**Kick-off: robot arm for the colleges' machine-tending cells**

The national vocational training agency is equipping its colleges with machine-tending cells, where trainees load lathes and mills by robot. It buys by open tender and needs 400 arms a year. We will bid a compact six-axis industrial robot arm on its own floor pedestal. The control cabinet is bought separately and stands beside it.

**Work**
- Payload 5 kg, centred 50 mm beyond the tool flange. Reach 723 mm from the first axis to the wrist centre.
- At least 200°/s on the three main axes and 300°/s on the wrist axes. The base swings through at least 300°.
- 230 V single-phase supply to the cabinet, with 1,450 W of rated motor power.

**Place**
- Teaching workshops up to 40 °C, with dust, swarf and coolant mist. No loose cables along the moving arm.
- The floor plate fits a 500 mm square. With the upper arm upright and the forearm level, nothing stands above 1.3 m.
- Two people lift the arm, so it weighs at most 30 kg, or 70 kg with the pedestal.
- Grippers are already in stock, for a flange to ISO 9409-1-31.5-4-M5.

**Safety and upkeep**
- The arm holds its load when power fails.
- A runaway of any main axis ends at a hard stop without breaking a structural part.
- Joint positions survive six months unpowered, and a change of backup cells.
- College technicians can change any motor with hand tools and simple pullers, without scrapping a structural part.

**Cost**
- Works cost of €7,000 for arm and pedestal, without cabinet. The tender fixes the price for its term, so tooling must pay back at this volume.

Processes and suppliers are open.

## Design

### What the stretched arm asks of each joint

The worst pose is the arm stretched level. The payload then hangs 820 mm from J2, 495 mm from J3 and 127 mm from J5. With estimated link masses added:

- J2: 49 N × 0.820 m = 40 N m from the payload, 87 N m in all.
- J3: 24 N m from the payload, 38 N m in all.
- J5, and J4 with the wrist bent: 6.2 N m from the payload, about 6.5 N m in all.

J1 carries no weight in torque, but its bearing takes the tilt: 93 N m at rest and 196 N m at J2's peak.

Reach sets the links. J2 stands 30 mm ahead of J1, the upper arm is 325 mm, and the forearm runs 365 mm out and 45 mm up: 30 + 325 + √(365² + 45²) = 723 mm.

### Where the motors and cables go

| Choice | Taken | Alternative | Why it loses |
|---|---|---|---|
| Shoulder | Two lobes hold the upper arm | Arm on one side | J2's reducer fills the axis on the drive side. The idle side gives the harness a hollow way. |
| J2 motor | Built from a frameless kit, 70 mm long | Complete motor, 117 mm | It would end 105 mm from the centre plane; the cover ends at 87 mm. |
| J3 drive | Motor down the arm, with belt | Motor in line | From the reducer's face at 57 mm it would reach 174 mm; the cover ends at 88 mm. |
| J1 cables | Loop rolling in a ring channel | Hollow J1 drive | It moves the motor off the axis and adds a belt and a hollow reducer, against the cost aim. |
| Upper arm | Two halves, dowelled and screwed | One casting | J3's 72 mm reducer seat is bored from inside; the opposite prong offers only a 35 mm opening. |

J1 turns 340°. The loop's bend travels half of that, at radii of 51 and 42.5 mm for jackets of 9 and 8 mm.

### Torque and speed, axis by axis

Strain wave reducers give these ratios in little length. Motor torque × ratio × 0.7 efficiency gives the drive's torque. The controller caps it where the reducer is weaker.

| Axis | Motor | Ratio | Standing load, N m | Rated / peak, N m | Speed |
|---|---|---|---|---|---|
| J1 | 400 W | 101 | – | 87 / 150 | 250°/s |
| J2 | 400 W | 120 | 87 | 106 / 190 | 220°/s |
| J3 | 400 W | 100 | 38 | 49 / 85 | 270°/s |
| J4 | 100 W | 80 | 6.5 | 17.5 / 35 | 330°/s |
| J5 | 100 W | 80 | 6.5 | 9 / 20 | 330°/s |
| J6 | 50 W | 50 | – | 5.4 / 12 | 540°/s |

The motors add up to 3 × 400 + 2 × 100 + 50 = 1,450 W. They turn at 4,200 to 4,500 rpm at full joint speed, which the suppliers must confirm.

J1 uses a hat-type size 25 unit because its bearing allows 258 N m of running tilt. J5 has no room for a housed unit between prong and wrist. It takes a bare gear set, rated 11 N m and 23 N m in peaks, in a ring made here.

Every motor has a spring-applied brake. J2's holds 1.3 × 120 = 156 N m against 87.

### Castings whose walls the foundry sets

Stress should not govern the links. At J3's peak of 85 N m the forearm tube, 84 mm high with 4.5 mm walls, sees about 3 MPa, against some 60 MPa of fatigue strength for A356-T6. The upper arm under J2's peak of 190 N m, the fork's prongs, the notches at screw bosses and the jolt of a hard stop are not in that sum, and must be worked out before release. Walls of 4.5 to 5 mm suit sand casting. The covers have 3.5 mm, which is thin for it, so the foundry must confirm them. Iron at the same walls would weigh about 2.7 times as much, against the lifting limit.

There are fourteen cast shapes. At 400 arms a year a set of dies would not pay back, so patterns and sand it is. The shapes need draft, and machining stock on every seat.

| Pieces | Material | Process |
|---|---|---|
| Base, links, wrist, cast covers | A356 | Sand cast, milled, painted |
| Pedestal | S235 | Cut, welded, drilled, painted |
| Motor housings, end bells, adapters, pulleys, J5 bearing carrier | 6061-T6 | Turned, milled |
| Hubs, J1 spacer, stubs, J5 ring, tool flange | C45 | Turned, drilled, blackened |
| Motor shafts, J5 input shaft | 42CrMo4 | Turned, ground |
| J1 stop | S355 | Milled |
| J3 stop bars and clamp plate | S355 | Laser cut, drilled |
| Loop guide | PA6 | Moulded |
| Harness clamps | PA12 | Laser sintered |
| Gaskets, harness guide | NBR | Cut from sheet |
| Connector plate, wrist lid | 5052-H32 | Laser cut, painted |
| J3 and J4 motor plates | 6061-T6 | J3 milled, J4 laser cut |
| J5 motor plate, retaining washers | S235 | Laser cut or turned, zinc plated |
| Cable sleeve | Acetal | Turned |
| Dust ring | Felt | Cut from sheet |
| Battery board | FR4 | Etched, populated |

The main bought parts are the reducers, two complete motors, four motor kits with brakes and encoders, bearings, belts, seals, connectors and screws.

The pedestal column is a 160 × 6 mm square tube. At 196 N m its top tilts M·L/EI = 0.026 mrad, or about 0.02 mm at the payload. With 710 mm of arm above it, a 440 mm pedestal keeps the total at 1,150 mm.

### Heat in the closed elbow

The J4 motor hangs in a sealed casting. Its 5 mm plate and three 18 mm posts are bare aluminium, to lead heat into the elbow. In a 40 °C room I estimate 66 °C on the motor case while it holds the payload.

### What gives way in a runaway

The stretched arm carries about 60 J at full J1 speed. A steel block keyed into the base has a finger that should fold at 8 to 11 kN, before the cast lug breaks. At J3, four steel bars do the same for the cast pegs. These bend and are renewed. J2 meets polyurethane buffers.

### Harness, plugs and memory

Power and encoder lines run as two harnesses, through hollow stubs at J2, J3 and J5 and a hollow J4 reducer. Motor phases need 18 + 9 contacts and the brakes 8, so an insert with 37 small contacts leaves two spare. Its two larger contacts carry the earth. The two sockets differ in keys and gender, so they cannot be swapped.

Two cells of about 2.4 Ah feed the encoders 0.6 mA: 4.8 Ah / 0.6 mA = 8,000 h. Each has its own fuse and diode, so one holds while the other is changed.

### Building it and opening it again

1. Bolt the base to the pedestal. Fit loop guide, J1 drive, stop and shoulder.
2. Hang the upper arm's drive half between the lobes, add the J3 motor and elbow, and close with the idle half on sealant.
3. Fit the J2 motor and stubs, then the J3 belt and the J4 drive.
4. Add forearm, wrist, and the J5 and J6 drives. Tension each belt as it goes on, clip the harness and close the covers.

The J2 motor comes out on the idle side, once its shaft's end screw is out on the drive side, and harness guide, snap ring, bearing and stub are off. Three puller slots in the stub let the bearing come off whole. Every brake leaves with its motor, so the link it holds, here the upper arm, must be propped or slung first.

### Check against the brief

| Target | Verdict |
|---|---|
| 5 kg at 50 mm | The drives meet it by calculation, as each rated torque exceeds the standing load; the whole arm is to be tested |
| 723 mm reach | Met |
| 200 and 300°/s | Slowest are 220 and 330°/s; to be tested under load |
| 300° swing | Met, 340° |
| 230 V, 1,450 W | Met: the motors add up to 1,450 W, and are 200 V types, whose usual amplifiers take 230 V single-phase |
| 40 °C | To be tested. J4's full rated torque, held without end, would overheat its encoder. Before release its amplifier's overload trip must be set to a lasting torque that the encoder bears. The J2 motor, shut in the hub, holds 87 of its 106 N m; its heat is still to be calculated. |
| Dust and mist | Gaskets on covers, felt ring at J1; to be tested. As drawn, the 5 mm key hole to the front hub screw leads through the shoulder's idle lobe into the harness room and stays open; before release it must be plugged too. |
| No loose cables | Met for the arm's own harnesses, missed for the gripper's. No line for a gripper runs inside; as drawn, its cable must be tied along the outside. Before release one must be led inside to a socket at the wrist; its room in J1's loop, the hollow joints and the wrist, which the J6 motor nearly fills, has to be worked out. |
| 500 mm floor plate | Met, 420 mm |
| 1.3 m height | Met, 1.15 m |
| 30 and 70 kg | About 24 and 60 kg, estimated; to be weighed |
| ISO flange | Met: four M5 threads on a 31.5 mm circle, 20 mm recess, 5 mm dowel hole |
| Holds on power failure | Brake torque suffices by calculation; to be tested. J5's brake can put 0.3 × 80 = 24 N m on a gear set rated 23 N m in repeated peaks, but 48 N m in a rare one such as a power failure. J3's can put 1.3 × 100 = 130 N m and J6's 0.3 × 50 = 15 N m on reducers that the controller holds to 85 and 12 N m; their supplier must confirm that they bear this in a rare stop. |
| Hard stops spare the castings | To be tested at J1 and J3, whose folding loads are hand estimates; missed at J2, which in the model still has only buffers. Taking up to 60 × (220 / 250)² = 46 J within their 5 mm asks over 46 / 0.005 = 9,200 N. Before release J2 too needs steel stops that fold, over a longer stroke and at a load its castings bear; whether they fit between the lobes is still open. |
| Six months' memory | About 11 months calculated; to be tested |
| Motor changes | No structural part is scrapped. Whether hand tools and simple pullers do for all six motors is to be tried on the first arm. J1 and J3 motors come out only after the upper arm is split, and it must then be resealed: the price of a closed skin. |
| €7,000 | Not costed, so still open. Before the bid fixes the price, parts and labour must be costed from quotes, and the patterns and the loop guide's mould set against 400 arms a year. Sand castings, shared motor types, the rolling cable loop and the welded pedestal serve it. |

J4 and J6 have no hard stops; the controller alone limits them.

design.py (build123d, millimetres) builds the pieces and their assembly, and ends with product, the parts list, where each made piece names the folder of its shop programs. Its other words: bodies: what moves as one, the first standing still; joins: how the copies of a body hold; joints: a tree, each at 0 in the pose drawn; flexible: thin and springy; couples: gears, screws, belts and cables; cables: drawn only; order: each copy with the way it comes from, and how far; show: about six seconds of the product at work; stands: false if it is held, hung or bolted down; mounted: what a wall, door or bench holds; in_place: wound, tied or threaded where it sits; carries: the load of its use; yearly: how many are made in a year; spec: the ratings, loads, sizes and flows of such a product; turn: leaves its place by turning; drives: what moves each axis; tools: tool points with their payload; unit: two parts of one bought reducer or screw. Part 1 of 5:

FILE: design.py
"""Six-axis industrial arm, 5 kg payload and 723 mm reach, on a welded pedestal."""
import math
from dataclasses import dataclass, replace
from functools import cache

from build123d import *


# ---------------------------------------------------------------- axes
PEDESTAL_H = 440
J2_HEIGHT, J2_AHEAD = 295, 30
UPPER_ARM, ELBOW_RISE, FOREARM, FLANGE_OUT = 325, 45, 365, 77
J4_SEAM, TUBE_L = 66, 124
FORK_L = FOREARM - J4_SEAM - TUBE_L

# ---------------------------------------------------------------- skin
# An outline is a list of circles (x, z, radius) that its edge runs round; a negative radius is a hollow bend.
WALL, COVER_WALL, DRAFT = 5, 3.5, 1.2
GASKET_SHEET, GASKET = 1, 0.8  # free and squeezed
BASE_R, BASE_H, FOOT, FOOT_H = 75, 176, 150, 16
BAY_HALF, BAY_BACK, BAY_LOW, BAY_TOP = 47, 123, 31, 175
SHOULDER_FOOT = BASE_H + 1 - J2_HEIGHT
SHOULDER_HALF, LOBE_GAP, RIM_LOW, SHOULDER_COVER_H = 72, 40, -108.5, 14.5
SHOULDER_SIDE = ((11, -95, 14), (66, -79, -40), (0, 0, 59), (26, -49, 104), (-62, -95, 14))
SADDLE = ((120, -164, 0), (120, 90, 0), (-120, 90, 0), (-120, -45, 0), (-46, -49.5, -6), (0, 0, 61), (4, -69, -6))
TURNTABLE = ((0, 0), (BASE_R, 0), (BASE_R, 11), (73, 13), (68, 26), (54, 42), (0, 42))
HUB_R, HUB_HALF, ARM_DRAFT = 59, 38, 2
ARM_SIDE = ((0, 0, 57), (68, 58, -30), (333.5, 178, -300), (0, UPPER_ARM, 46), (153, 205, 203), (-63, 64, -30))
ARM_FRONT = ((-20, -80, 0), (33, -80, 0), (183, 76, -150), (95, 236, 0), (95, 400, 0), (-20, 400, 0))
ARM_COVER_OWN, ARM_COVER_TILT = ((0, -134, 38), (0, 0, 43)), 3.5
ARM_COVER = tuple((z * math.sin(math.radians(ARM_COVER_TILT)), UPPER_ARM + z * math.cos(math.radians(ARM_COVER_TILT)), r) for _, z, r in ARM_COVER_OWN)
PRONG_IN, PRONG_OUT, CROTCH, CROTCH_R, ARM_COVER_H = 45, 70, 224, 18, 17.5
SCOOP_TIP, SCOOP_TOP, SCOOP_AXES = (35, 147), (26, CROTCH), (12, 43)
ELBOW_HALF, ELBOW_BACK, ELBOW_EDGE, ELBOW_COVER_H = 43, 52, 11, 15
ELBOW_SIDE = ((5, 1, 46), (63, -5.5, -7), (90, 1.5, 0), (90, 90, 0), (40, -111, 200), (-80, 72.5, 0), (-80, -22, 0), (-50, -42, -20))
TUBE_ROWS = ((0.6, 43, 42), (30, 44, 42), (80, 48, 42), (TUBE_L, 52, 42))  # along, half width, half height
FORK_HALF, FORK_GAP, FORK_CROTCH, NOSE_R = 46, 39.5, 65, 35.5
FORK_SIDE = ((-FORK_L - 6, -42, 0), (-110, 858, 900), (0, 0, NOSE_R + 0.5), (-110, -858, 900), (-FORK_L - 6, 42, 0))
FORK_COVER_ROWS = ((0, 1, 0), (4, 1.5, 1.8), (8, 3.2, 8), (11.5, 7, 24), (14, 14, 38))  # height, set-in all round, more at the rear
WRIST_R, WRIST_DRIVE, WRIST_IDLE, WRIST_FACE, WRIST_FLAT = 34, 25, 30.5, 41, 26

# ---------------------------------------------------------------- screws
PITCH = {3: 0.5, 4: 0.7, 5: 0.8, 8: 1.25, 10: 1.5}
TAP_DRILL = {3: 2.5, 4: 3.3, 5: 4.2, 8: 6.8, 10: 8.5}
CLEAR = {3: 3.4, 4: 4.5, 5: 5.5, 8: 9, 10: 11}
CAP_HEAD = {3: (5.5, 2.5), 4: (7, 3), 5: (8.5, 4), 8: (13, 6), 10: (16, 8)}  # across, key
BUTTON_HEAD = {3: (5.7, 2), 4: (7.6, 2.5)}
LEAD_IN, EDGE_BREAK = 0.4, 0.4
DOWEL_PLAY, DOWEL_FLOAT = 0.02, 0.5  # of a dowel in its slot: across, and each way along
PRESS_BORE = {4: 3.98, 6: 5.98, 11: 10.99, 16: 15.99, 19: 18.99, 30: 29.985, 32: 31.985, 47: 46.98, 62: 61.985}  # for dowels and outer rings, by their diameter
# Each axis has a zero reference, at which the encoder's count is stored: a gauge pin goes through two holes (J2, J3, J5) or lies in two notches (J1, J4);
# at J6 a gauge on the tool flange's dowel hole enters the wrist's notch
GAUGE_D, NOTCH = 6, (3, 4)  # notch: width, length
WAY = {"+X": Vector(1, 0, 0), "-X": Vector(-1, 0, 0), "+Y": Vector(0, 1, 0), "-Y": Vector(0, -1, 0), "+Z": Vector(0, 0, 1), "-Z": Vector(0, 0, -1)}
MIDDLE = ((0, 0),)


def polar(r, angles, centre=(0, 0)):
    return tuple((centre[0] + r * math.cos(math.radians(a)), centre[1] + r * math.sin(math.radians(a))) for a in angles)


def ring(circle, count, centre=(0, 0)):
    """Places on a bolt circle, half a step off the axes."""
    return polar(circle / 2, [(k + 0.5) * 360 / count for k in range(count)], centre)


def four(u, v, centre=(0, 0)):
    return tuple((centre[0] + a * u, centre[1] + b * v) for a, b in ((1, 1), (-1, 1), (-1, -1), (1, -1)))


def dowel_slot(d, at, centre=(0, 0)):
    """A short slot that points at the pilot or dowel which centres the piece: its flanks clock the piece, and its length takes up the scatter of the distance."""
    angle = math.degrees(math.atan2(at[1] - centre[1], at[0] - centre[0]))
    return tuple((*end, (d + DOWEL_PLAY) / 2) for end in polar(DOWEL_FLOAT, (angle, angle + 180), at))


def tangents(circles):
    """The outward normal of the tangent that leaves each circle."""
    normals = []
    for (x0, y0, r0), (x1, y1, r1) in zip(circles, [*circles[1:], circles[0]]):
        run = Vector(x1 - x0, y1 - y0)
        way, sine = run.normalized(), (r0 - r1) / run.length
        normals.append(way * sine + Vector(way.Y, -way.X) * math.sqrt(1 - sine * sine))
    return normals


def facing(face, level, at=(0, 0)):
    """The plane that looks along face at that level; at holds the other two coordinates, in the order x, y, z."""
    place = list(at)
    place.insert("XYZ".index(face[1]), level)
    return Plane(tuple(place), (0, 1, 0) if face[1] == "X" else (1, 0, 0), WAY[face])


def radial(r, angle, z):
    """The plane that looks away from the z axis; its x points down."""
    (x, y), = polar(r, [angle])
    return Plane((x, y, z), (0, 0, -1), (x, y, 0))


@dataclass(frozen=True)
class Holes:
    """Like holes that enter at one level. kind: drill (through), tap, tap through, ream, sink (flat bottom), bore, pilot (fine-bored) or seat (fine-bored, with a lead-in)."""
    name: str
    face: str
    level: float
    at: tuple
    d: float
    depth: float
    kind: str = "drill"

    def profile(self):
        r, z = self.d / 2, -self.depth
        if self.kind == "tap":
            core, end = TAP_DRILL[self.d] / 2, z - 2 * PITCH[self.d]
            return ((0, 0), (r, 0), (r, z), (core, z), (core, end), (0, end - core * math.tan(math.radians(20))))
        if self.kind == "seat":
            return ((0, 0), (r + LEAD_IN, 0), (r, -LEAD_IN), (r, z), (0, z))
        return ((0, 0), (r, 0), (r, z), (0, z))


# ---------------------------------------------------------------- drives
@dataclass(frozen=True)
class Servo:
    """Bought AC servo motor with brake and absolute encoder. Its flange's face is z = 0, and the shaft points up."""
    name: str
    frame: float
    flange: float
    corner: float
    pilot: float
    circle: float
    screw: int
    shaft: tuple  # diameter, length
    collar: tuple
    key: tuple  # width, start, length
    end_screw: int
    stator: float
    brake: tuple
    encoder: tuple
    grams: tuple  # stator, rotor, brake, encoder


@dataclass(frozen=True)
class Motor:
    """Short servo motor, built from a frameless kit, a slim brake and a hollow-shaft encoder. Its flange's face is z = 0, and the shaft points up."""
    name: str
    frame: float  # across the flange's flats
    corners: float
    barrel: float
    pilot: float
    circle: float
    shaft: tuple  # diameter, length
    collar: tuple
    key: tuple  # width, start, length
    end_screw: int
    stator: tuple  # diameter, length over the end turns
    rotor: tuple  # diameter, bore, length
    front: tuple  # bearings
    rear: tuple
    seal: tuple  # diameter, width
    brake: tuple  # diameter, length, screw circle
    encoder: tuple
    torques: tuple  # of motor and brake, N m
    grams: tuple  # stator, rotor, brake, encoder
    bell_screws: tuple  # angles of the radial screws through barrel and end bell
    earth: float  # likewise, for the earth lug
    lead_clamp: tuple = ()  # likewise, for a clamp on the leads
    flange, screw, wall, lip, bell, air, tether, spring, flat, hub_floor = 4, 3, 3, 1, 5, 1, 1, 0.5, 0.5, 1.5

    @property
    def nose(self):
        return self.front[2] - self.wall + self.lip + self.seal[1]

    @property
    def stator_top(self):
        return -self.wall - self.air

    @property
    def rotor_top(self):
        return self.stator_top - (self.stator[1] - self.rotor[2]) / 2

    @property
    def back(self):
        return self.stator_top - self.stator[1] - self.air - self.bell

    @property
    def rear_seat(self):
        return self.back + self.lip + self.spring

    @property
    def encoder_hub(self):
        return self.encoder[1] - 2.5

    @property
    def tail(self):
        return self.back - self.brake[1] - self.encoder_hub + self.hub_floor

    @property
    def brake_screws(self):
        return polar(self.brake[2] / 2, (60, 180, 300))


# J1 and J3 take a common 60 frame motor, 117 long with brake and encoder. The skin leaves the other four axes less room than common braked motors need.
SERVO_400 = Servo("400 W", 60, 6, 9, 50, 70, 4, (14, 30), (17, 7), (5, 12, 16), 5, 66, (50, 28), (42, 23), (900, 300, 330, 70))
MOTOR_400 = Motor("400 W short", 75, 87, 74, 50, 80, shaft=(14, 30), collar=(17, 10), key=(5, 14, 16), end_screw=5, stator=(69, 30), rotor=(42, 20, 20),
                  front=(17, 30, 7), rear=(12, 24, 6), seal=(28, 4), brake=(56, 15, 50), encoder=(35, 15), torques=(1.27, 1.3), grams=(290, 150, 200, 45),
                  bell_screws=(115, 235, 355), earth=330)
MOTOR_100 = Motor("100 W", 40, 52, 39, 30, 46, shaft=(8, 16.5), collar=(10, 3.5), key=(2, 6, 8), end_screw=0, stator=(35, 36), rotor=(20, 12, 28),
                  front=(10, 19, 5), rear=(8, 16, 5), seal=(0, 0), brake=(36, 15, 30), encoder=(24, 13), torques=(0.32, 0.3), grams=(140, 42, 85, 20),
                  bell_screws=(115, 245, 335), earth=25)
MOTOR_50 = replace(MOTOR_100, name="50 W", shaft=(8, 18), collar=(10, 7), key=(2, 10, 8), end_screw=3, stator=(35, 22), rotor=(20, 12, 14), seal=(18, 3),
                   torques=(0.16, 0.3), grams=(80, 21, 85, 20), lead_clamp=(315,))
BARREL_HOLE, BELL_THREAD = 3.2, 5.5
KEYWAY = {14: (5, 9.3), 8: (2, 5)}  # hub keyways to DIN 6885, by bore: width, reach from the axis


@dataclass(frozen=True)
class Pulley:
    """HTD pulley: hub, flange and teeth, from z = 0 upward."""
    pitch: int
    teeth: int
    bore: float
    width: float
    hub: tuple = (0, 0)  # diameter, length
    recess: tuple = (0, 0)  # for a retaining washer: depth at the lower and at the upper end
    flange: float = 1.5  # where there is no retaining washer, it is thick and takes the set screw
    recess_d: float = 20

    @property
    def pitch_r(self):
        return self.pitch * self.teeth / (2 * math.pi)

    @property
    def r(self):
        return round(self.pitch_r - {3: 0.38, 5: 0.57}[self.pitch], 2)

    @property
    def gap(self):
        """One tooth gap on the x axis, to ISO 13050: the circles of tip, root and tip, joined by flanks that open by 7 degrees each."""
        (depth, root, tip), flare = {3: (1.28, 0.91, 0.3), 5: (2.19, 1.56, 0.48)}[self.pitch], math.radians(7)
        centre = self.r - depth + root
        half = math.degrees(flare + math.asin((root + tip - centre * math.sin(flare)) / (self.r - tip)))
        before, after = polar(self.r - tip, (-half, half))
        return (*before, tip), (centre, 0, -root), (*after, tip)

    @property
    def length(self):
        return self.hub[1] + self.flange + self.width

    @property
    def middle(self):
        return self.length - self.width / 2


def belt_centres(length, small, large):
    free = length - math.pi * (small.pitch_r + large.pitch_r)
    return (free + math.sqrt(free ** 2 - 8 * (large.pitch_r - small.pitch_r) ** 2)) / 4


# The belts are drawn without their teeth
J3_SMALL, J3_LARGE = Pulley(5, 20, 14, 11, (22, 16.5), (0, 5.5)), Pulley(5, 25, 14, 11, recess=(2.5, 0))
J4_SMALL, J4_LARGE = Pulley(3, 25, 8, 7, flange=6), Pulley(3, 40, 25, 7, flange=5.5)
J5_SMALL, J5_LARGE = Pulley(3, 20, 8, 7, flange=6), Pulley(3, 32, 8, 7, recess=(3, 0), recess_d=13)
J3_BELT, J4_BELT, J5_BELT = (390, 9), (171, 6), (300, 6)  # pitch length, width
J3_SPAN, J4_SPAN, J5_SPAN = belt_centres(J3_BELT[0], J3_SMALL, J3_LARGE), belt_centres(J4_BELT[0], J4_SMALL, J4_LARGE), belt_centres(J5_BELT[0], J5_SMALL, J5_LARGE)
J1_AT, J3_AT, J4_AT = (-J2_AHEAD, 0), (0, UPPER_ARM), (0, ELBOW_RISE)
J3_MOTOR_AT, = polar(J3_SPAN, [-90 - ARM_COVER_TILT], J3_AT)
J4_MOTOR_AT, = polar(J4_SPAN, [-77], J4_AT)
J5_MOTOR_AT = (-J5_SPAN, 0)


@dataclass(frozen=True)
class Reducer:
    """Housed strain wave unit with cross-roller bearing. Its mounting face is z = 0, and the output points up."""
    flange: tuple  # diameter, end
    body: tuple
    output: tuple
    spline: float  # pitch diameter
    cup: tuple  # start and end of the flexspline
    bore: float
    screw: int
    holes: tuple
    output_screw: int
    output_holes: tuple
    output_thread: float
    dowel: tuple  # in the output: diameter, depth, place


# Stock housed units with round flanges and even bolt circles; each output is ordered with one reamed dowel hole.
# Size 20 is the form without an outer flange, as wide as its stock gear set and cross-roller bearing, and bolted through the circular spline.
SIZE_25 = Reducer((107, 10), (86, 44), (58, 46), 62, (3, 30), 20, 5, ring(96, 8), 8, ring(42, 8), 13, (4, 7, (25, 0)))
SIZE_20 = Reducer((70, 10), (70, 32), (48, 34), 50, (2, 22), 0, 3, ring(62, 16), 5, ring(32, 8), 9, (4, 7, (20, 0)))
SIZE_17 = Reducer((80, 20), (80, 20), (62, 36), 43, (2, 12), 25.2, 3, ring(74, 12), 4, ring(50, 8), 11, (4, 7, (25, 0)))
SIZE_14 = Reducer((73, 14), (56, 23), (36, 24), 36, (2.5, 16), 11, 4, ring(65, 8), 4, polar(23 / 2, range(0, 360, 60)), 7, (3, 5, *polar(15, [-22.5])))
SIZE_20_BOSS, SIZE_17_BOSS, SIZE_14_PILOT, HOLLOW_SHAFT = (36, 7), (44, 6), 38, (25, 19)
# J1 carries the whole arm, and takes the stock hat type of size 25, whose larger cross-roller bearing lies outside the gear.
# Its flexspline and outer ring stand; its circular spline turns on the inner ring, under a hub that is made here.
HAT_25 = Reducer((110, 23), (110, 23), (85, 24), 62, (2.8, 4.5), 66, 4, ring(102, 12), 4, ring(77, 16), 9, ())
HAT_L, HAT_PILOT, HAT_O_RING, HAT_GENERATOR, J1_SPACER_D = 34, 88, 66, (11, 33), 24  # generator: the ends of its hub
J1_HUB, J1_HUB_SKIRT, J1_HUB_SEAT, J1_HUB_T = (90, 9.5), 2.5, 5, SIZE_25.output[1] - HAT_L
# No housed unit that bears J5's load fits between prong and wrist: it takes a bare flat size 17 gear set, 60 x 12.5, in a ring that is made here.
FLAT_SPLINE, FLAT_PITCH, FLAT_L, FLAT_BOSS, FLAT_HOLES, FLAT_OUTPUT_HOLES = (60, 5), 43, 12.5, (27, 3), ring(54, 8), ring(19.5, 8)
ADAPTER_DISC, ADAPTER_SPIGOT, ADAPTER_PILOT = 4, (86, 4), 2.4
WRIST_ADAPTER, WRIST_ADAPTER_SCREWS, HEAD_SINK, FIT = (58, 5), ((25, 0), (-25, 0)), 2, 0.04  # FIT is a pilot's play; spigot and bore are held to IT7
O_RING, GLAND = 1, (1.4, 0.8)  # cord; width and depth of its recess round a pilot
LARGE_WASHER, SMALL_WASHER, PULLEY_SPACER, WRIST_SHIM = (18, 5.5, 2.5), (10, 3.4, 1.5), (10.5, 8.05, 1.5), (23, 20.05, 0.5)
J2_BEARING, J3_BEARING, J5_BEARING, WRIST_BEARING, PULLEY_BEARING, INPUT_BEARING = (80, 96, 8), (35, 47, 7), (20, 32, 7), (50, 62, 6), (8, 16, 5), (5, 11, 3)
POST, PLATE, BUSH = 16, 3, (13, 11, 7)
# The J4 motor hangs in the shut elbow: its plate and posts are bare aluminium, and lead the heat of windings and brake into the casting.
MOTOR_POST, MOTOR_POST_FLATS, J4_PLATE_T = 18, 8, 5
# Diameters of the power and the encoder harness, by the number of motors that they still serve; each motor takes six cores in each.
HARNESS = {5: (7.5, 6.5), 4: (6.5, 6), 3: (5.5, 5), 2: (4.5, 4.5), 1: (3.5, 3)}
LUG_T, LUG_END, SMALL_LUG_T, SMALL_LUG_END, EARTH_SEAT = 1, (4.3, 0, 6), 0.5, (6, 0, 0.9), 10
# The J1 loop: both harnesses, each in a jacket, roll one inside the other in the ring channel of a guide. The same clamp grips their jackets in base and shoulder
JACKETS = tuple(d + 1.5 for d in HARNESS[5])
LOOP_R, LOOP_WIDTH, LOOP_WALL, LOOP_FLOOR, LOOP_H, LOOP_DRAFT = 62.5, 10, 1.2, 2, 122, 0.5
LOOP_BENDS, LOOP_RISE = (51, 51 - sum(JACKETS) / 2), 35
SHELF_ENDS, SHELF_H, SHELF_LIP, LOOP_SCREWS = (175, 300), LOOP_FLOOR + JACKETS[0] + 2 * LOOP_BENDS[1], 5, polar(LOOP_R, (135, 162))
LOOP_GATE = polar(LOOP_R, [sum(SHELF_ENDS) / 2 + 180])[0]
CLAMP, CLAMP_SEAT, CLAMP_AXIS, CLAMP_BACK, CLAMP_BOSS = (20, 30), 46.5, 61.5, 69, 22  # seat, axis and back count from J1
CLAMP_GROOVES, CLAMP_SCREWS, SQUEEZE = (-8, 8), (-5.5, 5.5), 0.4
LEAD_CLAMP, LEAD_GROOVES, J5_LINER = (7, 4.5, -6, 18), (9.5, 15), (16, 14, 26, 22)  # clamp: width, thickness, ends; liner: outside, bore, length, flange


@dataclass(frozen=True)
class Stub:
    """Hollow journal on the idle side of a joint: flange above z = 0, journal below."""
    d: float
    bore: float
    length: float
    flange: tuple
    holes: tuple
    shoulder: tuple = ()  # for the inner ring: diameter, length
    mouth: float = LEAD_IN
    slots: tuple = ()  # angles of the slots for a puller's claws
    groove: tuple = ()  # for a snap ring: diameter, distance from the flange, width
    screw = 3


# The J2 stub turns with the upper arm, so that nothing slides past the harness where it crosses the joint.
# Three slots along its journal let the claws of an internal puller behind the inner ring, so that the bearing comes off whole and bares the stub's screws.
# The outer ring floats in the shoulder's lobe; a snap ring SW 80 keeps the inner ring on the stub
J2_ABUTMENT, SNAP_RING, SNAP_GROOVE = (85, 3), (2.8, 2, 6), (78.2, 2.2)  # ring: width, thickness, gap; groove: diameter, width
J2_STUB = Stub(J2_BEARING[0] + 0.01, 74, 15, (95.5 - FIT, 3), polar(44.75, (0, 90, 180, 270)), J2_ABUTMENT, 5, (45, 165, 285),
               (SNAP_GROOVE[0], J2_ABUTMENT[1] + J2_BEARING[2], SNAP_GROOVE[1]))
PULLER_SLOT, PULLER_GRIP = 10, 1.5
J3_STUB = Stub(J3_BEARING[0] - 0.02, 30, 14, (52, 3), ring(44, 4))
J5_STUB = Stub(J5_BEARING[0] - 0.02, 16, 22.5, (38, 2), ring(31, 4), (WRIST_SHIM[0] - 0.02, FORK_HALF - WRIST_IDLE - WRIST_SHIM[2]))
SLEEVE = Stub(17.9, 15, 70, (32, 3), ring(25, 2))

# ---------------------------------------------------------------- pedestal and base
FLOOR_PLATE, FLOOR_T, ANCHORS, ANCHOR_D = 420, 15, four(180, 180), 14
COLUMN, COLUMN_WALL, COLUMN_R, TOP_T, VENT_D = 160, 6, 9, 20, 30
FOOT_BOLTS, FOOT_DOWELS, DOWEL = four(61, 61), ((67, 42), (-67, -42)), (6, 20)
FOOT_DOWEL_SLOT = dowel_slot(DOWEL[0], FOOT_DOWELS[1], FOOT_DOWELS[0])  # the first dowel locates the base, and the second only clocks it
DECK_LOW, DECK, TROUGH_LOW, TROUGH, TROUGH_MOUTH, STEM_R = 119, 129, 32, 40, 70.5, 43  # the deck stands on a hollow stem, and the loop's guide in the trough round it
BASE_CLAMP, BAY_WINDOW, STEM_WINDOW, J1_PLUGS = 57.5, (39, 96), (10, 58), -120  # windows: half width, top
BAY_WALL, BAY_MIDDLE = 77, (BAY_LOW + BAY_TOP) / 2
BAY_SCREWS = tuple((x, BAY_MIDDLE + z) for x in (-41.5, 41.5) for z in (-66, 0, 66))
# Both connectors are square-flange receptacles of shell size 20 with inserts to MIL-DTL-26482: 20-39 for power, 20-27 for the encoders.
SOCKETS, EARTH = ((22, 68), (-22, 68)), ((0, 95),)
SOCKET_FLANGE, SOCKET_PITCH, SOCKET_HOLE, SOCKET_THREAD, PLUG_NUT = (36.5, 3), 29.4, 30.5, 31.75, 39
SOCKET_SCREWS = tuple(p for at in SOCKETS for p in four(SOCKET_PITCH / 2, SOCKET_PITCH / 2, at))
# The two connectors differ in their keys and in the gender of their inserts, so that neither plug enters the other's socket
ENCODER_KEYS, POWER_KEYS, SOCKET_BORE, PLUG_TURN = (90, 170, 300), (90, 215, 335), (28.5, 5), 30  # bore: diameter, floor
BOARD, BOARD_Z, BOARD_HOLES = (70, 67, 1.6), 125, four(24, 23, (0, 5))
BOARD_HOLE_D, BOARD_PLUG, BOARD_CELLS = 4.3, (24, -28), ((0, 14), (0, -4))
BASE_EARTH = ((-12, 122),)
BOARD_POSTS = tuple((x, BOARD_Z + z) for x, z in BOARD_HOLES)
# J1 stop: a steel block keyed into the base. Its pads take a slow touch. In an overrun the lug's corner bears 13 from the finger's neck, which folds at 8 to 11 kN
# and takes the 60 J of the stretched arm with 5 kg within 5 degrees. The shoulder's lug sees 130 MPa and stays whole
STOP_BLOCK, STOP_Y, STOP_KEY, STOP_T, STOP_PAD = (40, 14, 4), -109, 8, 9.5, (1.5, 7, 8)
STOP_NECK, STOP_TIP, STOP_BOSS = (9.25, -98.4, -3.5), (0.5, -78.5, 1), (29, -121, 160)  # boss: half width, back, underside
STOP_LUG, STOP_LUG_R, STOP_LUG_ROOT = (18, 15), 85, 2
STOP_SCREWS, STOP_SEAT = ((11, STOP_Y), (-11, STOP_Y)), 6
STOP_HOLES = (Holes("screw seats", "+Z", STOP_T, STOP_SCREWS, 9, STOP_T - STOP_SEAT, "sink"), Holes("screw holes", "+Z", STOP_SEAT, STOP_SCREWS, CLEAR[5], STOP_SEAT + STOP_KEY))
BASE_NOTCH = ((-BASE_R, 0, 180),)
BASE_DEEP_HOLES = (Holes("guide screws", "+Z", TROUGH, LOOP_SCREWS, 3, TROUGH - TROUGH_LOW + 1, "tap"),
                   Holes("clamp screws", "-Y", -CLAMP_SEAT, tuple((x, BASE_CLAMP) for x in CLAMP_SCREWS), 4, 10, "tap"),
                   Holes("board posts", "-Y", -BAY_WALL, BOARD_POSTS, 4, 6.5, "tap"))
BASE_HOLES = (
    Holes("reducer seat", "+Z", DECK + 4, MIDDLE, HAT_25.flange[0] + 3, 4, "bore"),
    Holes("adapter pilot", "+Z", DECK, MIDDLE, ADAPTER_SPIGOT[0], ADAPTER_SPIGOT[1] + 0.5, "seat"),
    Holes("J1 reducer screws", "+Z", DECK, HAT_25.holes, HAT_25.screw, DECK - DECK_LOW, "tap through"),
    Holes("stop screws", "+Z", BASE_H - STOP_KEY, STOP_SCREWS, 5, BASE_H - STOP_KEY - STOP_BOSS[2], "tap through"),
    Holes("foot bolt seats", "+Z", FOOT_H + 1, FOOT_BOLTS, 18, 2, "sink"),
    Holes("foot bolts", "-Z", 0, FOOT_BOLTS, CLEAR[10], FOOT_H),
    Holes("dowel", "-Z", 0, FOOT_DOWELS[:1], DOWEL[0], DOWEL[1] / 2, "ream"),
    Holes("plate screws", "-Y", -BAY_BACK, BAY_SCREWS, 4, 10, "tap"),
    Holes("post and earth seats", "-Y", -BAY_WALL - 1, BOARD_POSTS + BASE_EARTH, EARTH_SEAT, 1, "sink"),
    Holes("clamp seat", "-Y", -CLAMP_SEAT - 1.5, ((0, BASE_CLAMP),), CLAMP_BOSS + 2, 1.5, "sink"),
    Holes("earth screw", "-Y", -BAY_WALL, BASE_EARTH, 4, 8.5, "tap through"),
)


# ---------------------------------------------------------------- covers
def on_rim(circles, inset, *places):
    """Screw places (x, z, outward angle), each on the circle of that number at that angle."""
    return tuple((*polar(circles[k][2] - inset, [a], circles[k][:2])[0], a) for k, a in places)


def plain(screws):
    return tuple(s[:2] for s in screws)


@dataclass(frozen=True)
class Cover:
    """Cast cover with its rim on z = 0; the screws lie in pockets that open to the edge."""
    outline: tuple
    inset: float
    height: float
    draft: float
    edge: float
    screws: tuple
    screw: int
    seat: float
    ear: tuple = ()  # its outline, with the eye in the first circle


POCKET = {3: 6, 4: 8, 5: 10}
ARM_COVER_PLACES = ((1, 0), (1, 90), (1, 180), (0, 180), (0, 270), (0, 0))
ELBOW_REAR = ((31, -9.5, 12), (31, 64.5, 12), (-31, 64.5, 12), (-31, -9.5, 12))
FORK_RIM = ((5 - FORK_L, -37, 5), *FORK_SIDE[1:4], (5 - FORK_L, 37, 5))
SHOULDER_COVER = Cover(SHOULDER_SIDE, 1.5, SHOULDER_COVER_H, 10, 9.5, on_rim(SHOULDER_SIDE, 6.5, (0, -20), (1, -35), (2, -4), (2, 65), (2, 135), (3, 172), (4, 200)), 4, 4.5)
ARM_SIDE_COVER = Cover(ARM_COVER_OWN, 0, ARM_COVER_H, 8, 6, on_rim(ARM_COVER_OWN, 5, *ARM_COVER_PLACES), 4, 8.5)
ELBOW_COVER = Cover(ELBOW_REAR, 0, ELBOW_COVER_H, 4, 10.5, on_rim(ELBOW_REAR, 4.5, (0, -45), (1, 45), (2, 135), (3, 225)), 3, 4)
FORK_COVER = Cover(FORK_RIM, 1, FORK_COVER_ROWS[-1][0], 0, 0, ((8 - FORK_L, -36, -90), *on_rim(FORK_RIM, 5.5, (1, -90), (1, -86.7), (2, -90), (2, 0), (2, 90), (3, 86.7), (3, 90)), (8 - FORK_L, 36, 90)), 3, 4)
# The left forearm cover has an ear at its lower front corner, with an eye to tie a tool's cable to.
LEFT_FORK_COVER, EAR_T, EAR_EYE = replace(FORK_COVER, ear=((28, 27, 5.5), (8, 27, 5.5), (28, 5, 5.5))), 5, 4

# ---------------------------------------------------------------- shoulder and upper arm
HUB_SCREWS = on_rim(((0, 0, HUB_R),), 5.5, (0, 9), (0, 189))
WAIST_SCREWS, SPLIT_SEAT = ((29.5, 114, 0), (-34, 114, 180)), 12
# Two dowels take the seam's shear and line the halves up: in each half their seats are cut in the set-up that bores those of J2 and J3.
# The one at the hub is pressed into the drive half; the one at the waist is pressed into the idle half, and stands in a slot of the drive half.
SPLIT_DOWELS = (*on_rim(((0, 0, HUB_R),), 5.5, (0, 177)), (-35.5, 131, 180))
WAIST_DOWEL_SLOT = dowel_slot(DOWEL[0], SPLIT_DOWELS[1], SPLIT_DOWELS[0])
J2_GAUGE, J3_GAUGE, J5_GAUGE, SHOULDER_NOTCH = plain(SPLIT_DOWELS[:1]), ((22, -22),), ((-18.5, 18.5),), ((-J2_AHEAD, BASE_R, 90),)
STUB_SEAT, HUB_WAY = HUB_HALF - 1 - J2_STUB.flange[1], 46
GUIDE_BORE, GUIDE_T, GUIDE_R, GUIDE_WAYS = 48, 6, 31.5, (250, 282)
J2_MOUNT, HUB_POCKET = 20, SIZE_25.flange[0] + 1
HUB_SEAT, HUB_LEDGE = J2_MOUNT - ADAPTER_DISC, 8  # the J2 reducer and its adapter go into the hub from outside, onto a ledge
J2_OUTPUT = J2_MOUNT + SIZE_25.output[1]
WELL_D, WELL_FLOOR, CUP_D, IDLE_WALL, SHOULDER_CLAMP = 60, SHOULDER_FOOT + 10, 96, 47, (-34, -88)
SHOULDER_CABLES = tuple((SHOULDER_CLAMP[0] + x, CLAMP_AXIS) for x in CLAMP_GROOVES)
CUP_RELIEF = (SIZE_25.body[0] + 3, J2_OUTPUT - 1.4)  # running room for the J2 reducer's housing
SHOULDER_CLIP, SHOULDER_EARTH, SCREW_WAY_D = ((-61, -42),), ((-22, -54),), 7.5
J2_DOWEL_SLOT = dowel_slot(SIZE_25.dowel[0], SIZE_25.dowel[2])
SHOULDER_DEEP_HOLES = (Holes("clamp screws", "+Y", CLAMP_SEAT, tuple((SHOULDER_CLAMP[0], SHOULDER_CLAMP[1] + z) for z in CLAMP_SCREWS), 4, 9, "tap"),)
SHOULDER_HOLES = (
    Holes("J1 pilot", "-Z", SHOULDER_FOOT, (J1_AT,), SIZE_25.output[0], 2, "seat"),
    Holes("J1 shaft end", "-Z", SHOULDER_FOOT + 2, (J1_AT,), 22, 10),
    Holes("J1 output screws", "-Z", SHOULDER_FOOT + 2, ring(42, 8, J1_AT), CLEAR[8], 10),
    Holes("J1 dowel", "-Z", SHOULDER_FOOT + 2, ((SIZE_25.dowel[2][0] - J2_AHEAD, 0),), SIZE_25.dowel[0], 5.5, "ream"),
    Holes("harness ways", "-Z", SHOULDER_FOOT, SHOULDER_CABLES, BUSH[0], 16, "sink"),
    Holes("J1 screw seats", "+Z", WELL_FLOOR + 4, ring(42, 8, J1_AT), 14, 4, "sink"),
    Holes("J2 shaft end", "-Y", -SHOULDER_HALF, MIDDLE, 22, 9),
    Holes("J2 output screws", "-Y", -SHOULDER_HALF, SIZE_25.output_holes, CLEAR[8], 9),
    Holes("right cover screws", "-Y", -SHOULDER_HALF, plain(SHOULDER_COVER.screws), 4, 9, "tap"),
    Holes("bearing way", "+Y", SHOULDER_HALF, MIDDLE, J2_BEARING[1] + 1.4, SHOULDER_HALF - IDLE_WALL - 1, "bore"),
    Holes("J2 bearing seat", "+Y", IDLE_WALL + 1, MIDDLE, J2_BEARING[1] + 0.02, IDLE_WALL - LOBE_GAP + 2, "seat"),
    Holes("J2 pilot", "+Y", 3 - J2_OUTPUT, MIDDLE, SIZE_25.output[0], 3, "pilot"),
    Holes("key way to the front hub screw", "+Y", SHOULDER_HALF, plain(HUB_SCREWS[:1]), 5, SHOULDER_HALF - LOBE_GAP),
    Holes("way for the rear hub screw", "+Y", IDLE_WALL + 1, plain(HUB_SCREWS[1:]), SCREW_WAY_D, IDLE_WALL + 1 - LOBE_GAP),
    Holes("J2 gauge hole", "+Y", IDLE_WALL + 1, J2_GAUGE, GAUGE_D + 0.02, IDLE_WALL + 1.5 - LOBE_GAP, "ream"),
    Holes("clip screw", "+Y", IDLE_WALL + 1, SHOULDER_CLIP, 3, 5.7, "tap"),
    Holes("earth seat", "+Y", IDLE_WALL + 1, SHOULDER_EARTH, EARTH_SEAT, 1, "sink"),
    Holes("clamp seat", "+Y", CLAMP_SEAT + 1.5, (SHOULDER_CLAMP,), CLAMP_BOSS + 2, 1.5, "sink"),
    Holes("earth screw", "+Y", IDLE_WALL, SHOULDER_EARTH, 4, IDLE_WALL - LOBE_GAP, "tap through"),
    Holes("left cover screws", "+Y", SHOULDER_HALF, plain(SHOULDER_COVER.screws), 4, 9, "tap"),
)
ARM_WALL, ARM_RIM_SCREWS = 4.5, plain(on_rim(ARM_COVER, 5, *((k, a - ARM_COVER_TILT) for k, a in ARM_COVER_PLACES)))
J3_MOUNT, J3_WALL, J3_WEB, J3_PLATE, PRONG_FLOOR = 57, 64, (49, 55), 9, 50
J3_SCREW_SEAT = 61.5  # the heads end flush with the wall, under the belt's track
J3_PLATE_SCREWS, SLOT_PLAY, ARM_CLIP = four(21, 8), 3, ((8, 262),)
CLIP_BOSS, IDLE_EARTH, DRIVE_EARTH, DRIVE_EARTH_SEAT = PRONG_FLOOR + 5, ((-12, 262),), ((0, 100),), 19
# The J3 motor is clamped through a steel plate on a milled seat. A jack screw in the plate's edge bears on a rib, and sets and keeps the belt's tension.
J3_CLAMP_T, J3_CLAMP_TOP, J3_RIB, J3_PULLEY_WAY, JACK_GROOVE, JACK_HEAD = 6, 22, (32.5, 16, 6, 63), 24, (9.5, 1.5), 2.8  # rib: its face from the motor, width, thickness, top
J3_CLAMP = ((*J3_PLATE_SCREWS[3], 5), (*J3_PLATE_SCREWS[0], 5), (5, J3_CLAMP_TOP - 3, 3), (-5, J3_CLAMP_TOP - 3, 3), (*J3_PLATE_SCREWS[1], 5), (*J3_PLATE_SCREWS[2], 5), (0, 0, 18))
# J3 stop: a sleeved peg on each side of the elbow meets a steel bar, which lies flush in the prong's front or rear edge and bridges its pocket on two round feet.
# The drive's 85 N m leave the bars elastic. In an overrun each folds at 3 to 4.3 kN, and the pair takes the forearm's 18 J in 3.5 of their 5.5 of stroke;
# the pegs see 110 MPa
BAR_SPAN, BAR_FOOT, BAR_BEAM, BAR_T, BAR_SEAT, BAR_EDGE, BAR_DOWN = 30, 6, 6.5, 6, 4, 44.3, 37  # edge and down count from J3
BAR_PLANES = [Plane(Vector(*J3_AT) + out * (BAR_EDGE - BAR_FOOT) + along * math.copysign(BAR_DOWN, out.X), along, (0, 0, 1))
              for out in tangents(ARM_SIDE)[2:4] for along in [Vector(out.Y, -out.X)]]
BAR_FEET = ((BAR_SPAN / 2, 0), (-BAR_SPAN / 2, 0))
BAR_SCREWS = tuple(tuple(plane.from_local_coords(foot))[:2] for plane, foot in zip(BAR_PLANES, BAR_FEET))  # in the lower foot; the upper one slides
BAR_HOLES = (Holes("screw seats", "-Z", 0, BAR_FEET, 6, BAR_T - BAR_SEAT, "sink"), Holes("screw holes", "-Z", BAR_T - BAR_SEAT, BAR_FEET, CLEAR[3], BAR_SEAT))
ARM_DRIVE_DEEP_HOLES = (Holes("stop bar screws", "+Y", -PRONG_IN - BAR_T, BAR_SCREWS, 3, 7, "tap"),)
ARM_IDLE_DEEP_HOLES = (Holes("stop bar screws", "-Y", PRONG_IN + BAR_T, BAR_SCREWS, 3, 7, "tap"),)
J2_PILOT_MOUTH = Holes("J2 adapter pilot", "-Y", -HUB_SEAT, MIDDLE, ADAPTER_SPIGOT[0], ADAPTER_SPIGOT[1], "seat")
ARM_DRIVE_HOLES = (
    Holes("J2 motor room", "+Y", HUB_LEDGE - HUB_SEAT, MIDDLE, MOTOR_400.corners + 1.5, HUB_LEDGE - ADAPTER_SPIGOT[1] + 0.5, "bore"),
    Holes("J2 adapter pilot", "+Y", ADAPTER_SPIGOT[1] - HUB_SEAT, MIDDLE, ADAPTER_SPIGOT[0], ADAPTER_SPIGOT[1] + 1, "pilot"),
    Holes("J2 reducer screws", "+Y", HUB_LEDGE - HUB_SEAT, SIZE_25.holes, SIZE_25.screw, HUB_LEDGE + 2, "tap through"),
    Holes("earth seat", "+Y", 1.5 - DRIVE_EARTH_SEAT, DRIVE_EARTH, EARTH_SEAT + 4, 1.5, "sink"),
    Holes("earth screw", "+Y", -DRIVE_EARTH_SEAT, DRIVE_EARTH, 4, 6.5, "tap"),
    Holes("J3 reducer seat", "+Y", -PRONG_IN, (J3_AT,), SIZE_20.body[0] + 2, J3_MOUNT - PRONG_IN, "bore"),
    Holes("J3 reducer pilot", "+Y", -J3_MOUNT, (J3_AT,), SIZE_20_BOSS[0], J3_WALL - J3_MOUNT + 1, "seat"),
    Holes("hub screws", "+Y", 0, plain(HUB_SCREWS), 4, 10, "tap"),
    Holes("waist screws", "+Y", 0, plain(WAIST_SCREWS), 5, 12, "tap"),
    Holes("dowel at the hub", "+Y", 0, plain(SPLIT_DOWELS[:1]), PRESS_BORE[DOWEL[0]], DOWEL[1] / 2, "ream"),
    Holes("J2 reducer pocket", "-Y", -HUB_HALF, MIDDLE, HUB_POCKET, HUB_HALF - HUB_SEAT, "bore"),
    Holes("J3 pulley room", "-Y", -J3_WALL - 1, (J3_AT,), 48, 2, "bore"),
    Holes("J3 screw seats", "-Y", -J3_WALL - 1, ring(62, 16, J3_AT), 6, J3_WALL + 1 - J3_SCREW_SEAT, "sink"),
    Holes("J3 reducer screws", "-Y", -J3_SCREW_SEAT, ring(62, 16, J3_AT), CLEAR[3], J3_SCREW_SEAT - J3_MOUNT),
    Holes("pulley way", "-Y", -J3_WEB[1], (J3_MOTOR_AT,), 28, J3_WEB[1] - J3_WEB[0] + 1, "bore"),
    Holes("cover screws", "-Y", -PRONG_OUT, ARM_RIM_SCREWS, 4, 9, "tap"),
)
ARM_IDLE_HOLES = (
    Holes("J2 stub seat", "+Y", HUB_HALF, MIDDLE, J2_STUB.flange[0] + FIT, HUB_HALF - STUB_SEAT, "seat"),
    Holes("J2 stub screws", "+Y", STUB_SEAT, J2_STUB.holes, J2_STUB.screw, 7, "tap through"),
    Holes("dowel at the hub", "+Y", HUB_HALF, J2_GAUGE, DOWEL[0], HUB_HALF + 0.5, "ream"),
    Holes("dowel at the waist", "+Y", SPLIT_SEAT, plain(SPLIT_DOWELS[1:]), PRESS_BORE[DOWEL[0]], SPLIT_SEAT + 0.5, "ream"),
    Holes("J3 gauge hole", "+Y", PRONG_FLOOR + 1, tuple((x, UPPER_ARM + z) for x, z in J3_GAUGE), GAUGE_D, PRONG_FLOOR + 1.5 - PRONG_IN, "ream"),
    Holes("stub flange seat", "+Y", PRONG_FLOOR + 1, (J3_AT,), J3_STUB.flange[0] + 2, 1, "bore"),
    Holes("stub bore", "+Y", PRONG_FLOOR, (J3_AT,), J3_BEARING[0], PRONG_FLOOR - PRONG_IN + 1, "seat"),
    Holes("stub screws", "+Y", PRONG_FLOOR, ring(44, 4, J3_AT), 3, PRONG_FLOOR - PRONG_IN, "tap through"),
    Holes("clip screw", "+Y", CLIP_BOSS, ARM_CLIP, 3, 6, "tap"),
    Holes("earth seat", "+Y", CLIP_BOSS + 1.5, IDLE_EARTH, EARTH_SEAT + 4, 1.5, "sink"),
    Holes("earth screw", "+Y", CLIP_BOSS, IDLE_EARTH, 4, 6.5, "tap"),
    Holes("cover screws", "+Y", PRONG_OUT, ARM_RIM_SCREWS, 4, 9, "tap"),
    Holes("hub screws", "-Y", 0, plain(HUB_SCREWS), CLEAR[4], SPLIT_SEAT),
    Holes("waist screws", "-Y", 0, plain(WAIST_SCREWS), CLEAR[5], SPLIT_SEAT),
)

# ---------------------------------------------------------------- elbow, forearm and wrist
J3_OUTPUT, ELBOW_WEB = J3_MOUNT - SIZE_20.output[1], 18
J4_WALL, J4_MOUNT = 36, 42
J4_POSTS, J4_CLIP, ELBOW_EARTH = polar(30, (37, 143, -17), J4_AT), ((18, 48),), polar(30, [10], J4_AT)
J3_STOP, J3_PEG, J3_PEG_ROOT, J3_SLEEVE_D = polar(61.7, [29]), (13, 8), 1.5, 16
J4_PLATE = ((*J4_POSTS[2], 5), (*J4_POSTS[0], 5.5), (*J4_POSTS[1], 5.5), (-20.4, 38, -8), (J4_MOTOR_AT[0] - 15.5, J4_MOTOR_AT[1] - 15.5, 5), (J4_MOTOR_AT[0] + 15.5, J4_MOTOR_AT[1] - 15.5, 5))
J4_PLATE_WAY, TUBE_NOTCH = 22, ((41.3, 25, 0),)
ELBOW_NOTCH = tuple((y, ELBOW_RISE + z, a) for y, z, a in TUBE_NOTCH)
ELBOW_HOLES = (
    Holes("J3 reducer room", "-Y", -ELBOW_HALF, MIDDLE, SIZE_20.body[0] + 2, ELBOW_HALF - J3_OUTPUT - 1.4, "bore"),
    Holes("J3 pilot", "-Y", -J3_OUTPUT - 1.4, MIDDLE, SIZE_20.output[0], 1.4, "seat"),
    Holes("J3 output screws", "-Y", -J3_OUTPUT, SIZE_20.output_holes, CLEAR[5], 7),
    Holes("J3 dowel", "-Y", -J3_OUTPUT, SIZE_20.dowel[2:], SIZE_20.dowel[0], 7, "ream"),
    Holes("J3 gauge hole", "+Y", ELBOW_HALF, J3_GAUGE, GAUGE_D, 4, "ream"),
    Holes("J3 bearing seat", "+Y", ELBOW_HALF, MIDDLE, PRESS_BORE[J3_BEARING[1]], J3_BEARING[2], "seat"),
    Holes("J3 bearing shoulder", "+Y", ELBOW_HALF - J3_BEARING[2], MIDDLE, J3_BEARING[1] - 3.5, 3, "bore"),
    Holes("J3 screw seats", "+Y", 1 - ELBOW_WEB, SIZE_20.output_holes, 9.5, 1, "sink"),
    Holes("J4 reducer seat", "+X", J4_SEAM, (J4_AT,), SIZE_17.flange[0], J4_SEAM - J4_MOUNT, "seat"),
    Holes("J4 input way", "+X", J4_MOUNT, (J4_AT,), SIZE_17_BOSS[0] + 2, J4_MOUNT - J4_WALL + 1, "bore"),
    Holes("J4 reducer screws", "+X", J4_MOUNT, ring(74, 12, J4_AT), 3, 8, "tap"),
    Holes("motor posts and earth screw", "+X", J4_MOUNT, J4_POSTS + ELBOW_EARTH, 4, J4_MOUNT - J4_WALL + 0.5, "tap through"),
    Holes("post and earth seats", "-X", J4_WALL - 1, J4_POSTS + ELBOW_EARTH, EARTH_SEAT, 1, "sink"),
    Holes("cover screws", "-X", -ELBOW_BACK, plain(ELBOW_COVER.screws), 3, 7, "tap"),
)
J4_OUTPUT = J4_MOUNT + SIZE_17.output[1] - J4_SEAM
BULKHEAD, TUBE_FLANGE, FORK_FLANGE, FORK_SPIGOT, FORK_WAY = J4_OUTPUT + 7, 14, 9, (64, 3), 52
FORK_SCREWS, FORK_DOWEL, SMALL_DOWEL = four(26, 26), ((39, 0),), (4, 12)
J4_DOWEL_SLOT, J4_SLOT_DEPTH = dowel_slot(SIZE_17.dowel[0], SIZE_17.dowel[2]), 5.5
TUBE_HOLES = (
    Holes("J4 output room", "-X", 0, MIDDLE, SIZE_17.output[0] + 4, J4_OUTPUT - 3, "bore"),
    Holes("J4 pilot", "-X", J4_OUTPUT - 3, MIDDLE, SIZE_17.output[0], 3, "seat"),
    Holes("J4 output screws", "-X", J4_OUTPUT, SIZE_17.output_holes, CLEAR[4], 8),
    Holes("sleeve", "-X", J4_OUTPUT, MIDDLE, 18.2, 8),
    Holes("sleeve screws", "-X", J4_OUTPUT, SLEEVE.holes, 3, 8, "tap through"),
    Holes("fork pilot", "+X", TUBE_L, MIDDLE, FORK_SPIGOT[0], TUBE_FLANGE + 1, "seat"),
    Holes("J4 screw seats", "+X", BULKHEAD + 1, SIZE_17.output_holes, 9, 1, "sink"),
    Holes("sleeve seat", "+X", BULKHEAD + 1, MIDDLE, SLEEVE.flange[0] + 2, 1, "sink"),
    Holes("fork screws", "+X", TUBE_L, FORK_SCREWS, 5, TUBE_FLANGE, "tap through"),
    Holes("dowel", "+X", TUBE_L, FORK_DOWEL, PRESS_BORE[SMALL_DOWEL[0]], 7, "ream"),
)
J5_RIM, J5_MOUNT, J5_WEB, FORK_SEAT = FORK_GAP - 1, 40, (32, 38), (35.4, 20)
J5_OUTPUT, J5_LEDGE = J5_MOUNT - FLAT_L, 3.5
IDLE_BOSS = WRIST_IDLE + J5_MOUNT - J5_RIM + 0.3  # leaves the wrist the room to move across into the spline's seat
J5_COLLAR = J5_MOUNT - FLAT_SPLINE[1] - J5_LEDGE  # end of the wrist's bearing collar
J5_PLATE, J5_PLATE_SCREWS, J5_POCKET = (64, 46), four(26.5, 13), (70, 52, 8)
CARRIER_FLANGE, CARRIER_PILOT, CARRIER_SCREWS, CARRIER_BOSS, CARRIER_LIP, CARRIER_GROOVE = (56, 2), (44, 5.8), polar(25, (45, 180, 315)), (21, 1), 14, 3
KEY_WAY_D, J5_STOPS, FORK_CLIP, FORK_POST, FORK_EARTH = 9, ((0, 26), (0, -26)), ((-66, 12.5),), ((-157, 11),), ((-66, -17),)

FORK_HOLES = (
    Holes("harness way", "-X", -FORK_L - FORK_SPIGOT[1], MIDDLE, FORK_WAY, FORK_SPIGOT[1] + FORK_FLANGE + 2, "bore"),
    Holes("tube screws", "-X", -FORK_L, FORK_SCREWS, CLEAR[5], FORK_FLANGE + 1),
    Holes("dowel", "-X", -FORK_L, FORK_DOWEL, SMALL_DOWEL[0], 6, "ream"),
    Holes("ways for the tube screws", "+X", -FORK_CROTCH, FORK_SCREWS, KEY_WAY_D, WALL),
    Holes("J5 stops", "+X", -FORK_CROTCH, J5_STOPS, 4, WALL, "tap through"),
    Holes("carrier flange seat", "-Y", -FORK_HALF, MIDDLE, CARRIER_FLANGE[0] + 0.2, CARRIER_FLANGE[1], "bore"),
    Holes("carrier pilot", "-Y", CARRIER_FLANGE[1] - FORK_HALF, MIDDLE, CARRIER_PILOT[0], 7, "seat"),
    Holes("carrier screws", "-Y", CARRIER_FLANGE[1] - FORK_HALF, CARRIER_SCREWS, 3, 4, "tap through"),
    Holes("J5 screw seats", "-Y", -FORK_HALF, FLAT_HOLES, POCKET[3], CARRIER_FLANGE[1], "sink"),
    Holes("J5 reducer screws", "-Y", CARRIER_FLANGE[1] - FORK_HALF, FLAT_HOLES, CLEAR[3], 4),
    Holes("motor plate screws", "-Y", -J5_WEB[1], four(*J5_PLATE_SCREWS[0], J5_MOTOR_AT), 3, J5_WEB[1] - J5_WEB[0], "tap through"),
    Holes("clip post", "-Y", -FORK_HALF, FORK_POST, 3, WALL, "tap through"),
    Holes("right cover screws", "-Y", -FORK_HALF, plain(FORK_COVER.screws), 3, 9, "tap"),
    Holes("stub bore", "-Y", WRIST_IDLE, MIDDLE, WRIST_SHIM[0], FORK_HALF - WRIST_IDLE + 0.5, "ream"),
    Holes("J5 gauge hole", "+Y", FORK_HALF, J5_GAUGE, GAUGE_D, FORK_HALF - IDLE_BOSS + 0.5, "ream"),
    Holes("stub screws", "+Y", FORK_HALF, J5_STUB.holes, 3, 7.5, "tap"),
    Holes("clip screw", "+Y", FORK_HALF, FORK_CLIP, 3, 6, "tap"),
    Holes("earth screw", "+Y", FORK_HALF, FORK_EARTH, 4, 6.2, "tap"),
    Holes("left cover screws", "+Y", FORK_HALF, plain(FORK_COVER.screws), 3, 8, "tap"),
)
WRIST_POCKET, WRIST_ROOF, WRIST_VAULT, WRIST_NOTCH = (42, 6), 26, 12, ((-37.5, 0, 180),)
LID, LID_Z, LID_SCREWS, LID_WINDOW = (24, 36, 1.5), 6.5, ((0, 14), (0, -14)), (16, 20)
WRIST_EARTH, WRIST_EARTH_SEAT = ((-4, -14.5),), WRIST_ROOF + 0.2
WRIST_DEEP_HOLES = (Holes("earth screw", "-Z", WRIST_EARTH_SEAT, WRIST_EARTH, 3, 5.3, "tap"),)
WRIST_HOLES = (
    Holes("earth seat", "-Z", WRIST_EARTH_SEAT - 1.5, WRIST_EARTH, 7, 1.5, "sink"),
    Holes("adapter seat", "-Z", -WRIST_FACE, MIDDLE, *WRIST_ADAPTER, "seat"),
    Holes("adapter screws", "-Z", WRIST_ADAPTER[1] - WRIST_FACE, WRIST_ADAPTER_SCREWS, 3, 6, "tap"),
    Holes("J6 reducer screws", "-Z", -WRIST_FACE, SIZE_14.holes, SIZE_14.screw, 7.2, "tap"),
    Holes("flexspline room", "-Y", -J5_COLLAR, MIDDLE, FLAT_PITCH + 2, J5_COLLAR - J5_OUTPUT - 1.2, "bore"),
    Holes("J5 pilot", "-Y", -J5_OUTPUT - 1.2, MIDDLE, FLAT_BOSS[0], 1.2, "seat"),
    Holes("room for the input shaft", "-Y", -J5_OUTPUT, MIDDLE, INPUT_BEARING[1] - 2, 1, "sink"),
    Holes("J5 output screws", "-Y", -J5_OUTPUT, FLAT_OUTPUT_HOLES, 4, J5_OUTPUT - WRIST_POCKET[0] / 2, "tap through"),
    Holes("idle boss room", "+Y", 39, MIDDLE, 2 * WRIST_R + 2, 39 - WRIST_IDLE, "bore"),
    Holes("J5 bearing seat", "+Y", WRIST_IDLE, MIDDLE, PRESS_BORE[J5_BEARING[1]], J5_BEARING[2], "seat"),
    Holes("J5 bearing shoulder", "+Y", WRIST_IDLE - J5_BEARING[2], MIDDLE, J5_BEARING[1] - 3, 4, "bore"),
    Holes("J5 gauge hole", "+Y", WRIST_IDLE, J5_GAUGE, GAUGE_D, 5, "ream"),
    Holes("lid screws", "+X", WRIST_FLAT, tuple((y, LID_Z + z) for y, z in LID_SCREWS), 3, 8.5, "tap through"),
)
# Tool flange to ISO 9409-1-31.5-4-M5
# The reducer's output screws would cut into its recess, so they hold a hub, and the flange is screwed to that; one dowel goes through both.
TOOL_D, TOOL_RECESS, TOOL_SPIGOT, J6_HUB_T, J6_HUB_SEAT, TOOL_SEAT = 40, (20, 4), 2, 4.5, 2, 4
TOOL_T = FLANGE_OUT - WRIST_FACE - SIZE_14.output[1] - J6_HUB_T
J6_HUB_RECESS, TOOL_SCREWS = (SIZE_14.bore, TOOL_SPIGOT + 0.5), polar(16, (22.5, 90, 157.5, 202.5, 270))
# The hub's spigot carries an O-ring, which shuts the reducer's grease room at the output's bore
J6_HUB_SPIGOT, J6_HUB_GROOVE = 5, 2  # length, and the groove's distance from the hub's face
J6_HUB_HOLES = (
    Holes("screw seats", "+Z", J6_HUB_T, SIZE_14.output_holes, POCKET[4], J6_HUB_T - J6_HUB_SEAT, "sink"),
    Holes("output screws", "+Z", J6_HUB_SEAT, SIZE_14.output_holes, CLEAR[4], J6_HUB_SEAT),
    Holes("flange screws", "+Z", J6_HUB_T, TOOL_SCREWS, 3, J6_HUB_T, "tap through"),
    Holes("output dowel", "+Z", J6_HUB_T, SIZE_14.dowel[2:], SIZE_14.dowel[0], J6_HUB_T + 0.5, "ream"),
)
TOOL_HOLES = (
    Holes("screw seats", "+Z", TOOL_T, TOOL_SCREWS, POCKET[3], TOOL_T - TOOL_SEAT, "sink"),
    Holes("hub screws", "+Z", TOOL_SEAT, TOOL_SCREWS, CLEAR[3], TOOL_SEAT),
    Holes("tool screws", "+Z", TOOL_T, ring(31.5, 4), 5, TOOL_T, "tap through"),
    Holes("tool dowel", "+Z", TOOL_T, polar(31.5 / 2, [0]), 5, TOOL_T + 0.5, "ream"),
    Holes("output dowel", "+Z", TOOL_T, SIZE_14.dowel[2:], SIZE_14.dowel[0], TOOL_T + 0.5, "ream"),
)


# ================================================================ shapes that several pieces use
def lean(length, angle=DRAFT):
    return length * math.tan(math.radians(angle))


def side(y):
    """The upright plane at y, with x and z as its coordinates."""
    return Plane.XZ.offset(-y)


def outline(circles, inset=0.0, plane=Plane.XY):
    """The face whose edge runs anticlockwise round the circles, set in by inset."""
    normals, bends, edges = tangents(circles), [], []
    for k, (x, y, r) in enumerate(circles):
        before, after = normals[k - 1], normals[k]
        left = max(r - inset, min(r, 3)) if r > 0 else r - inset if r else 0
        centre = Vector(x, y) - (before + after) * ((left - r + inset) / max(1 + before.dot(after), 1e-6))
        bends.append((centre + before * left, Vector(-before.Y, before.X), centre + after * left))
    for (start, way, end), following in zip(bends, [*bends[1:], bends[0]]):
        if (end - start).length > 1e-6:
            edges.append(Edge.make_tangent_arc(start, way, end))
        edges.append(Edge.make_line(end, following[0]))
    return plane * Face(Wire(edges))


def oblong(x0, x1, y0, y1, r):
    return ((x1 - r, y0 + r, r), (x1 - r, y1 - r, r), (x0 + r, y1 - r, r), (x0 + r, y0 + r, r))


def slab(circles, plane, depth, draft=0.0, inset=0.0, edge=0.0):
    """An outline raised from its plane, with draft, and its far edge rounded."""
    with BuildPart() as part:
        if draft:
            loft([outline(circles, inset, plane), outline(circles, inset + lean(abs(depth), draft), plane.offset(depth))], ruled=True)
        else:
            extrude(outline(circles, inset, plane), depth, dir=plane.z_dir)
        if edge:
            fillet(part.faces().sort_by(Axis((0, 0, 0), plane.z_dir * depth))[-1].edges(), edge)
    return part.part


def parted(circles, plane, half, draft=DRAFT, inset=0.0, edge=0.0):
    """An outline raised both ways from the parting plane."""
    with BuildPart() as part:
        for way in (1, -1):
            add(slab(circles, plane, way * half, draft, inset, edge))
    return part.part


def turned(profile, plane=Plane.XY):
    """A profile of (radius, height) revolved about the plane's normal."""
    with BuildPart() as part:
        revolve(plane * Face(Wire.make_polygon([(r, 0, z) for r, z in profile])), Axis(plane.origin, plane.z_dir))
    return part.part


def rod(d, plane, start, end, at=(0, 0)):
    return Solid.make_cylinder(d / 2, abs(end - start), Plane(plane.from_local_coords((*at, min(start, end))), plane.x_dir, plane.z_dir))


# ================================================================ skin of each link
J1_PLANE = Plane((-J2_AHEAD, 0, SHOULDER_FOOT))


@cache
def base_skin(stock=False):
    with BuildPart() as skin:
        add(parted(oblong(-FOOT / 2 - 1, FOOT / 2 + 1, -4, FOOT_H + 1, 0), Plane.YZ, FOOT / 2))
        fillet([e for e in skin.edges() if abs(e.center().X) > FOOT / 2 - 1 and abs(e.center().Y) > FOOT / 3], 6)
        add(parted(oblong(-BAY_BACK - 3, 0, BAY_LOW, BAY_TOP, 0), Plane.YZ, BAY_HALF, edge=2))
        add(parted(oblong(STOP_BOSS[1], -60, BAY_TOP - 8, BASE_H + 2, 0), Plane.YZ, STOP_BOSS[0]))  # pad for the J1 stop
        add(turned(((0, 0), (BASE_R, 0), (BASE_R, BASE_H + 2), (0, BASE_H + 8))))
        if not stock:
            split(bisect_by=Plane.XY)
            split(bisect_by=Plane.XY.offset(BASE_H), keep=Keep.BOTTOM)
            split(bisect_by=side(-BAY_BACK), keep=Keep.BOTTOM)
    return skin.part
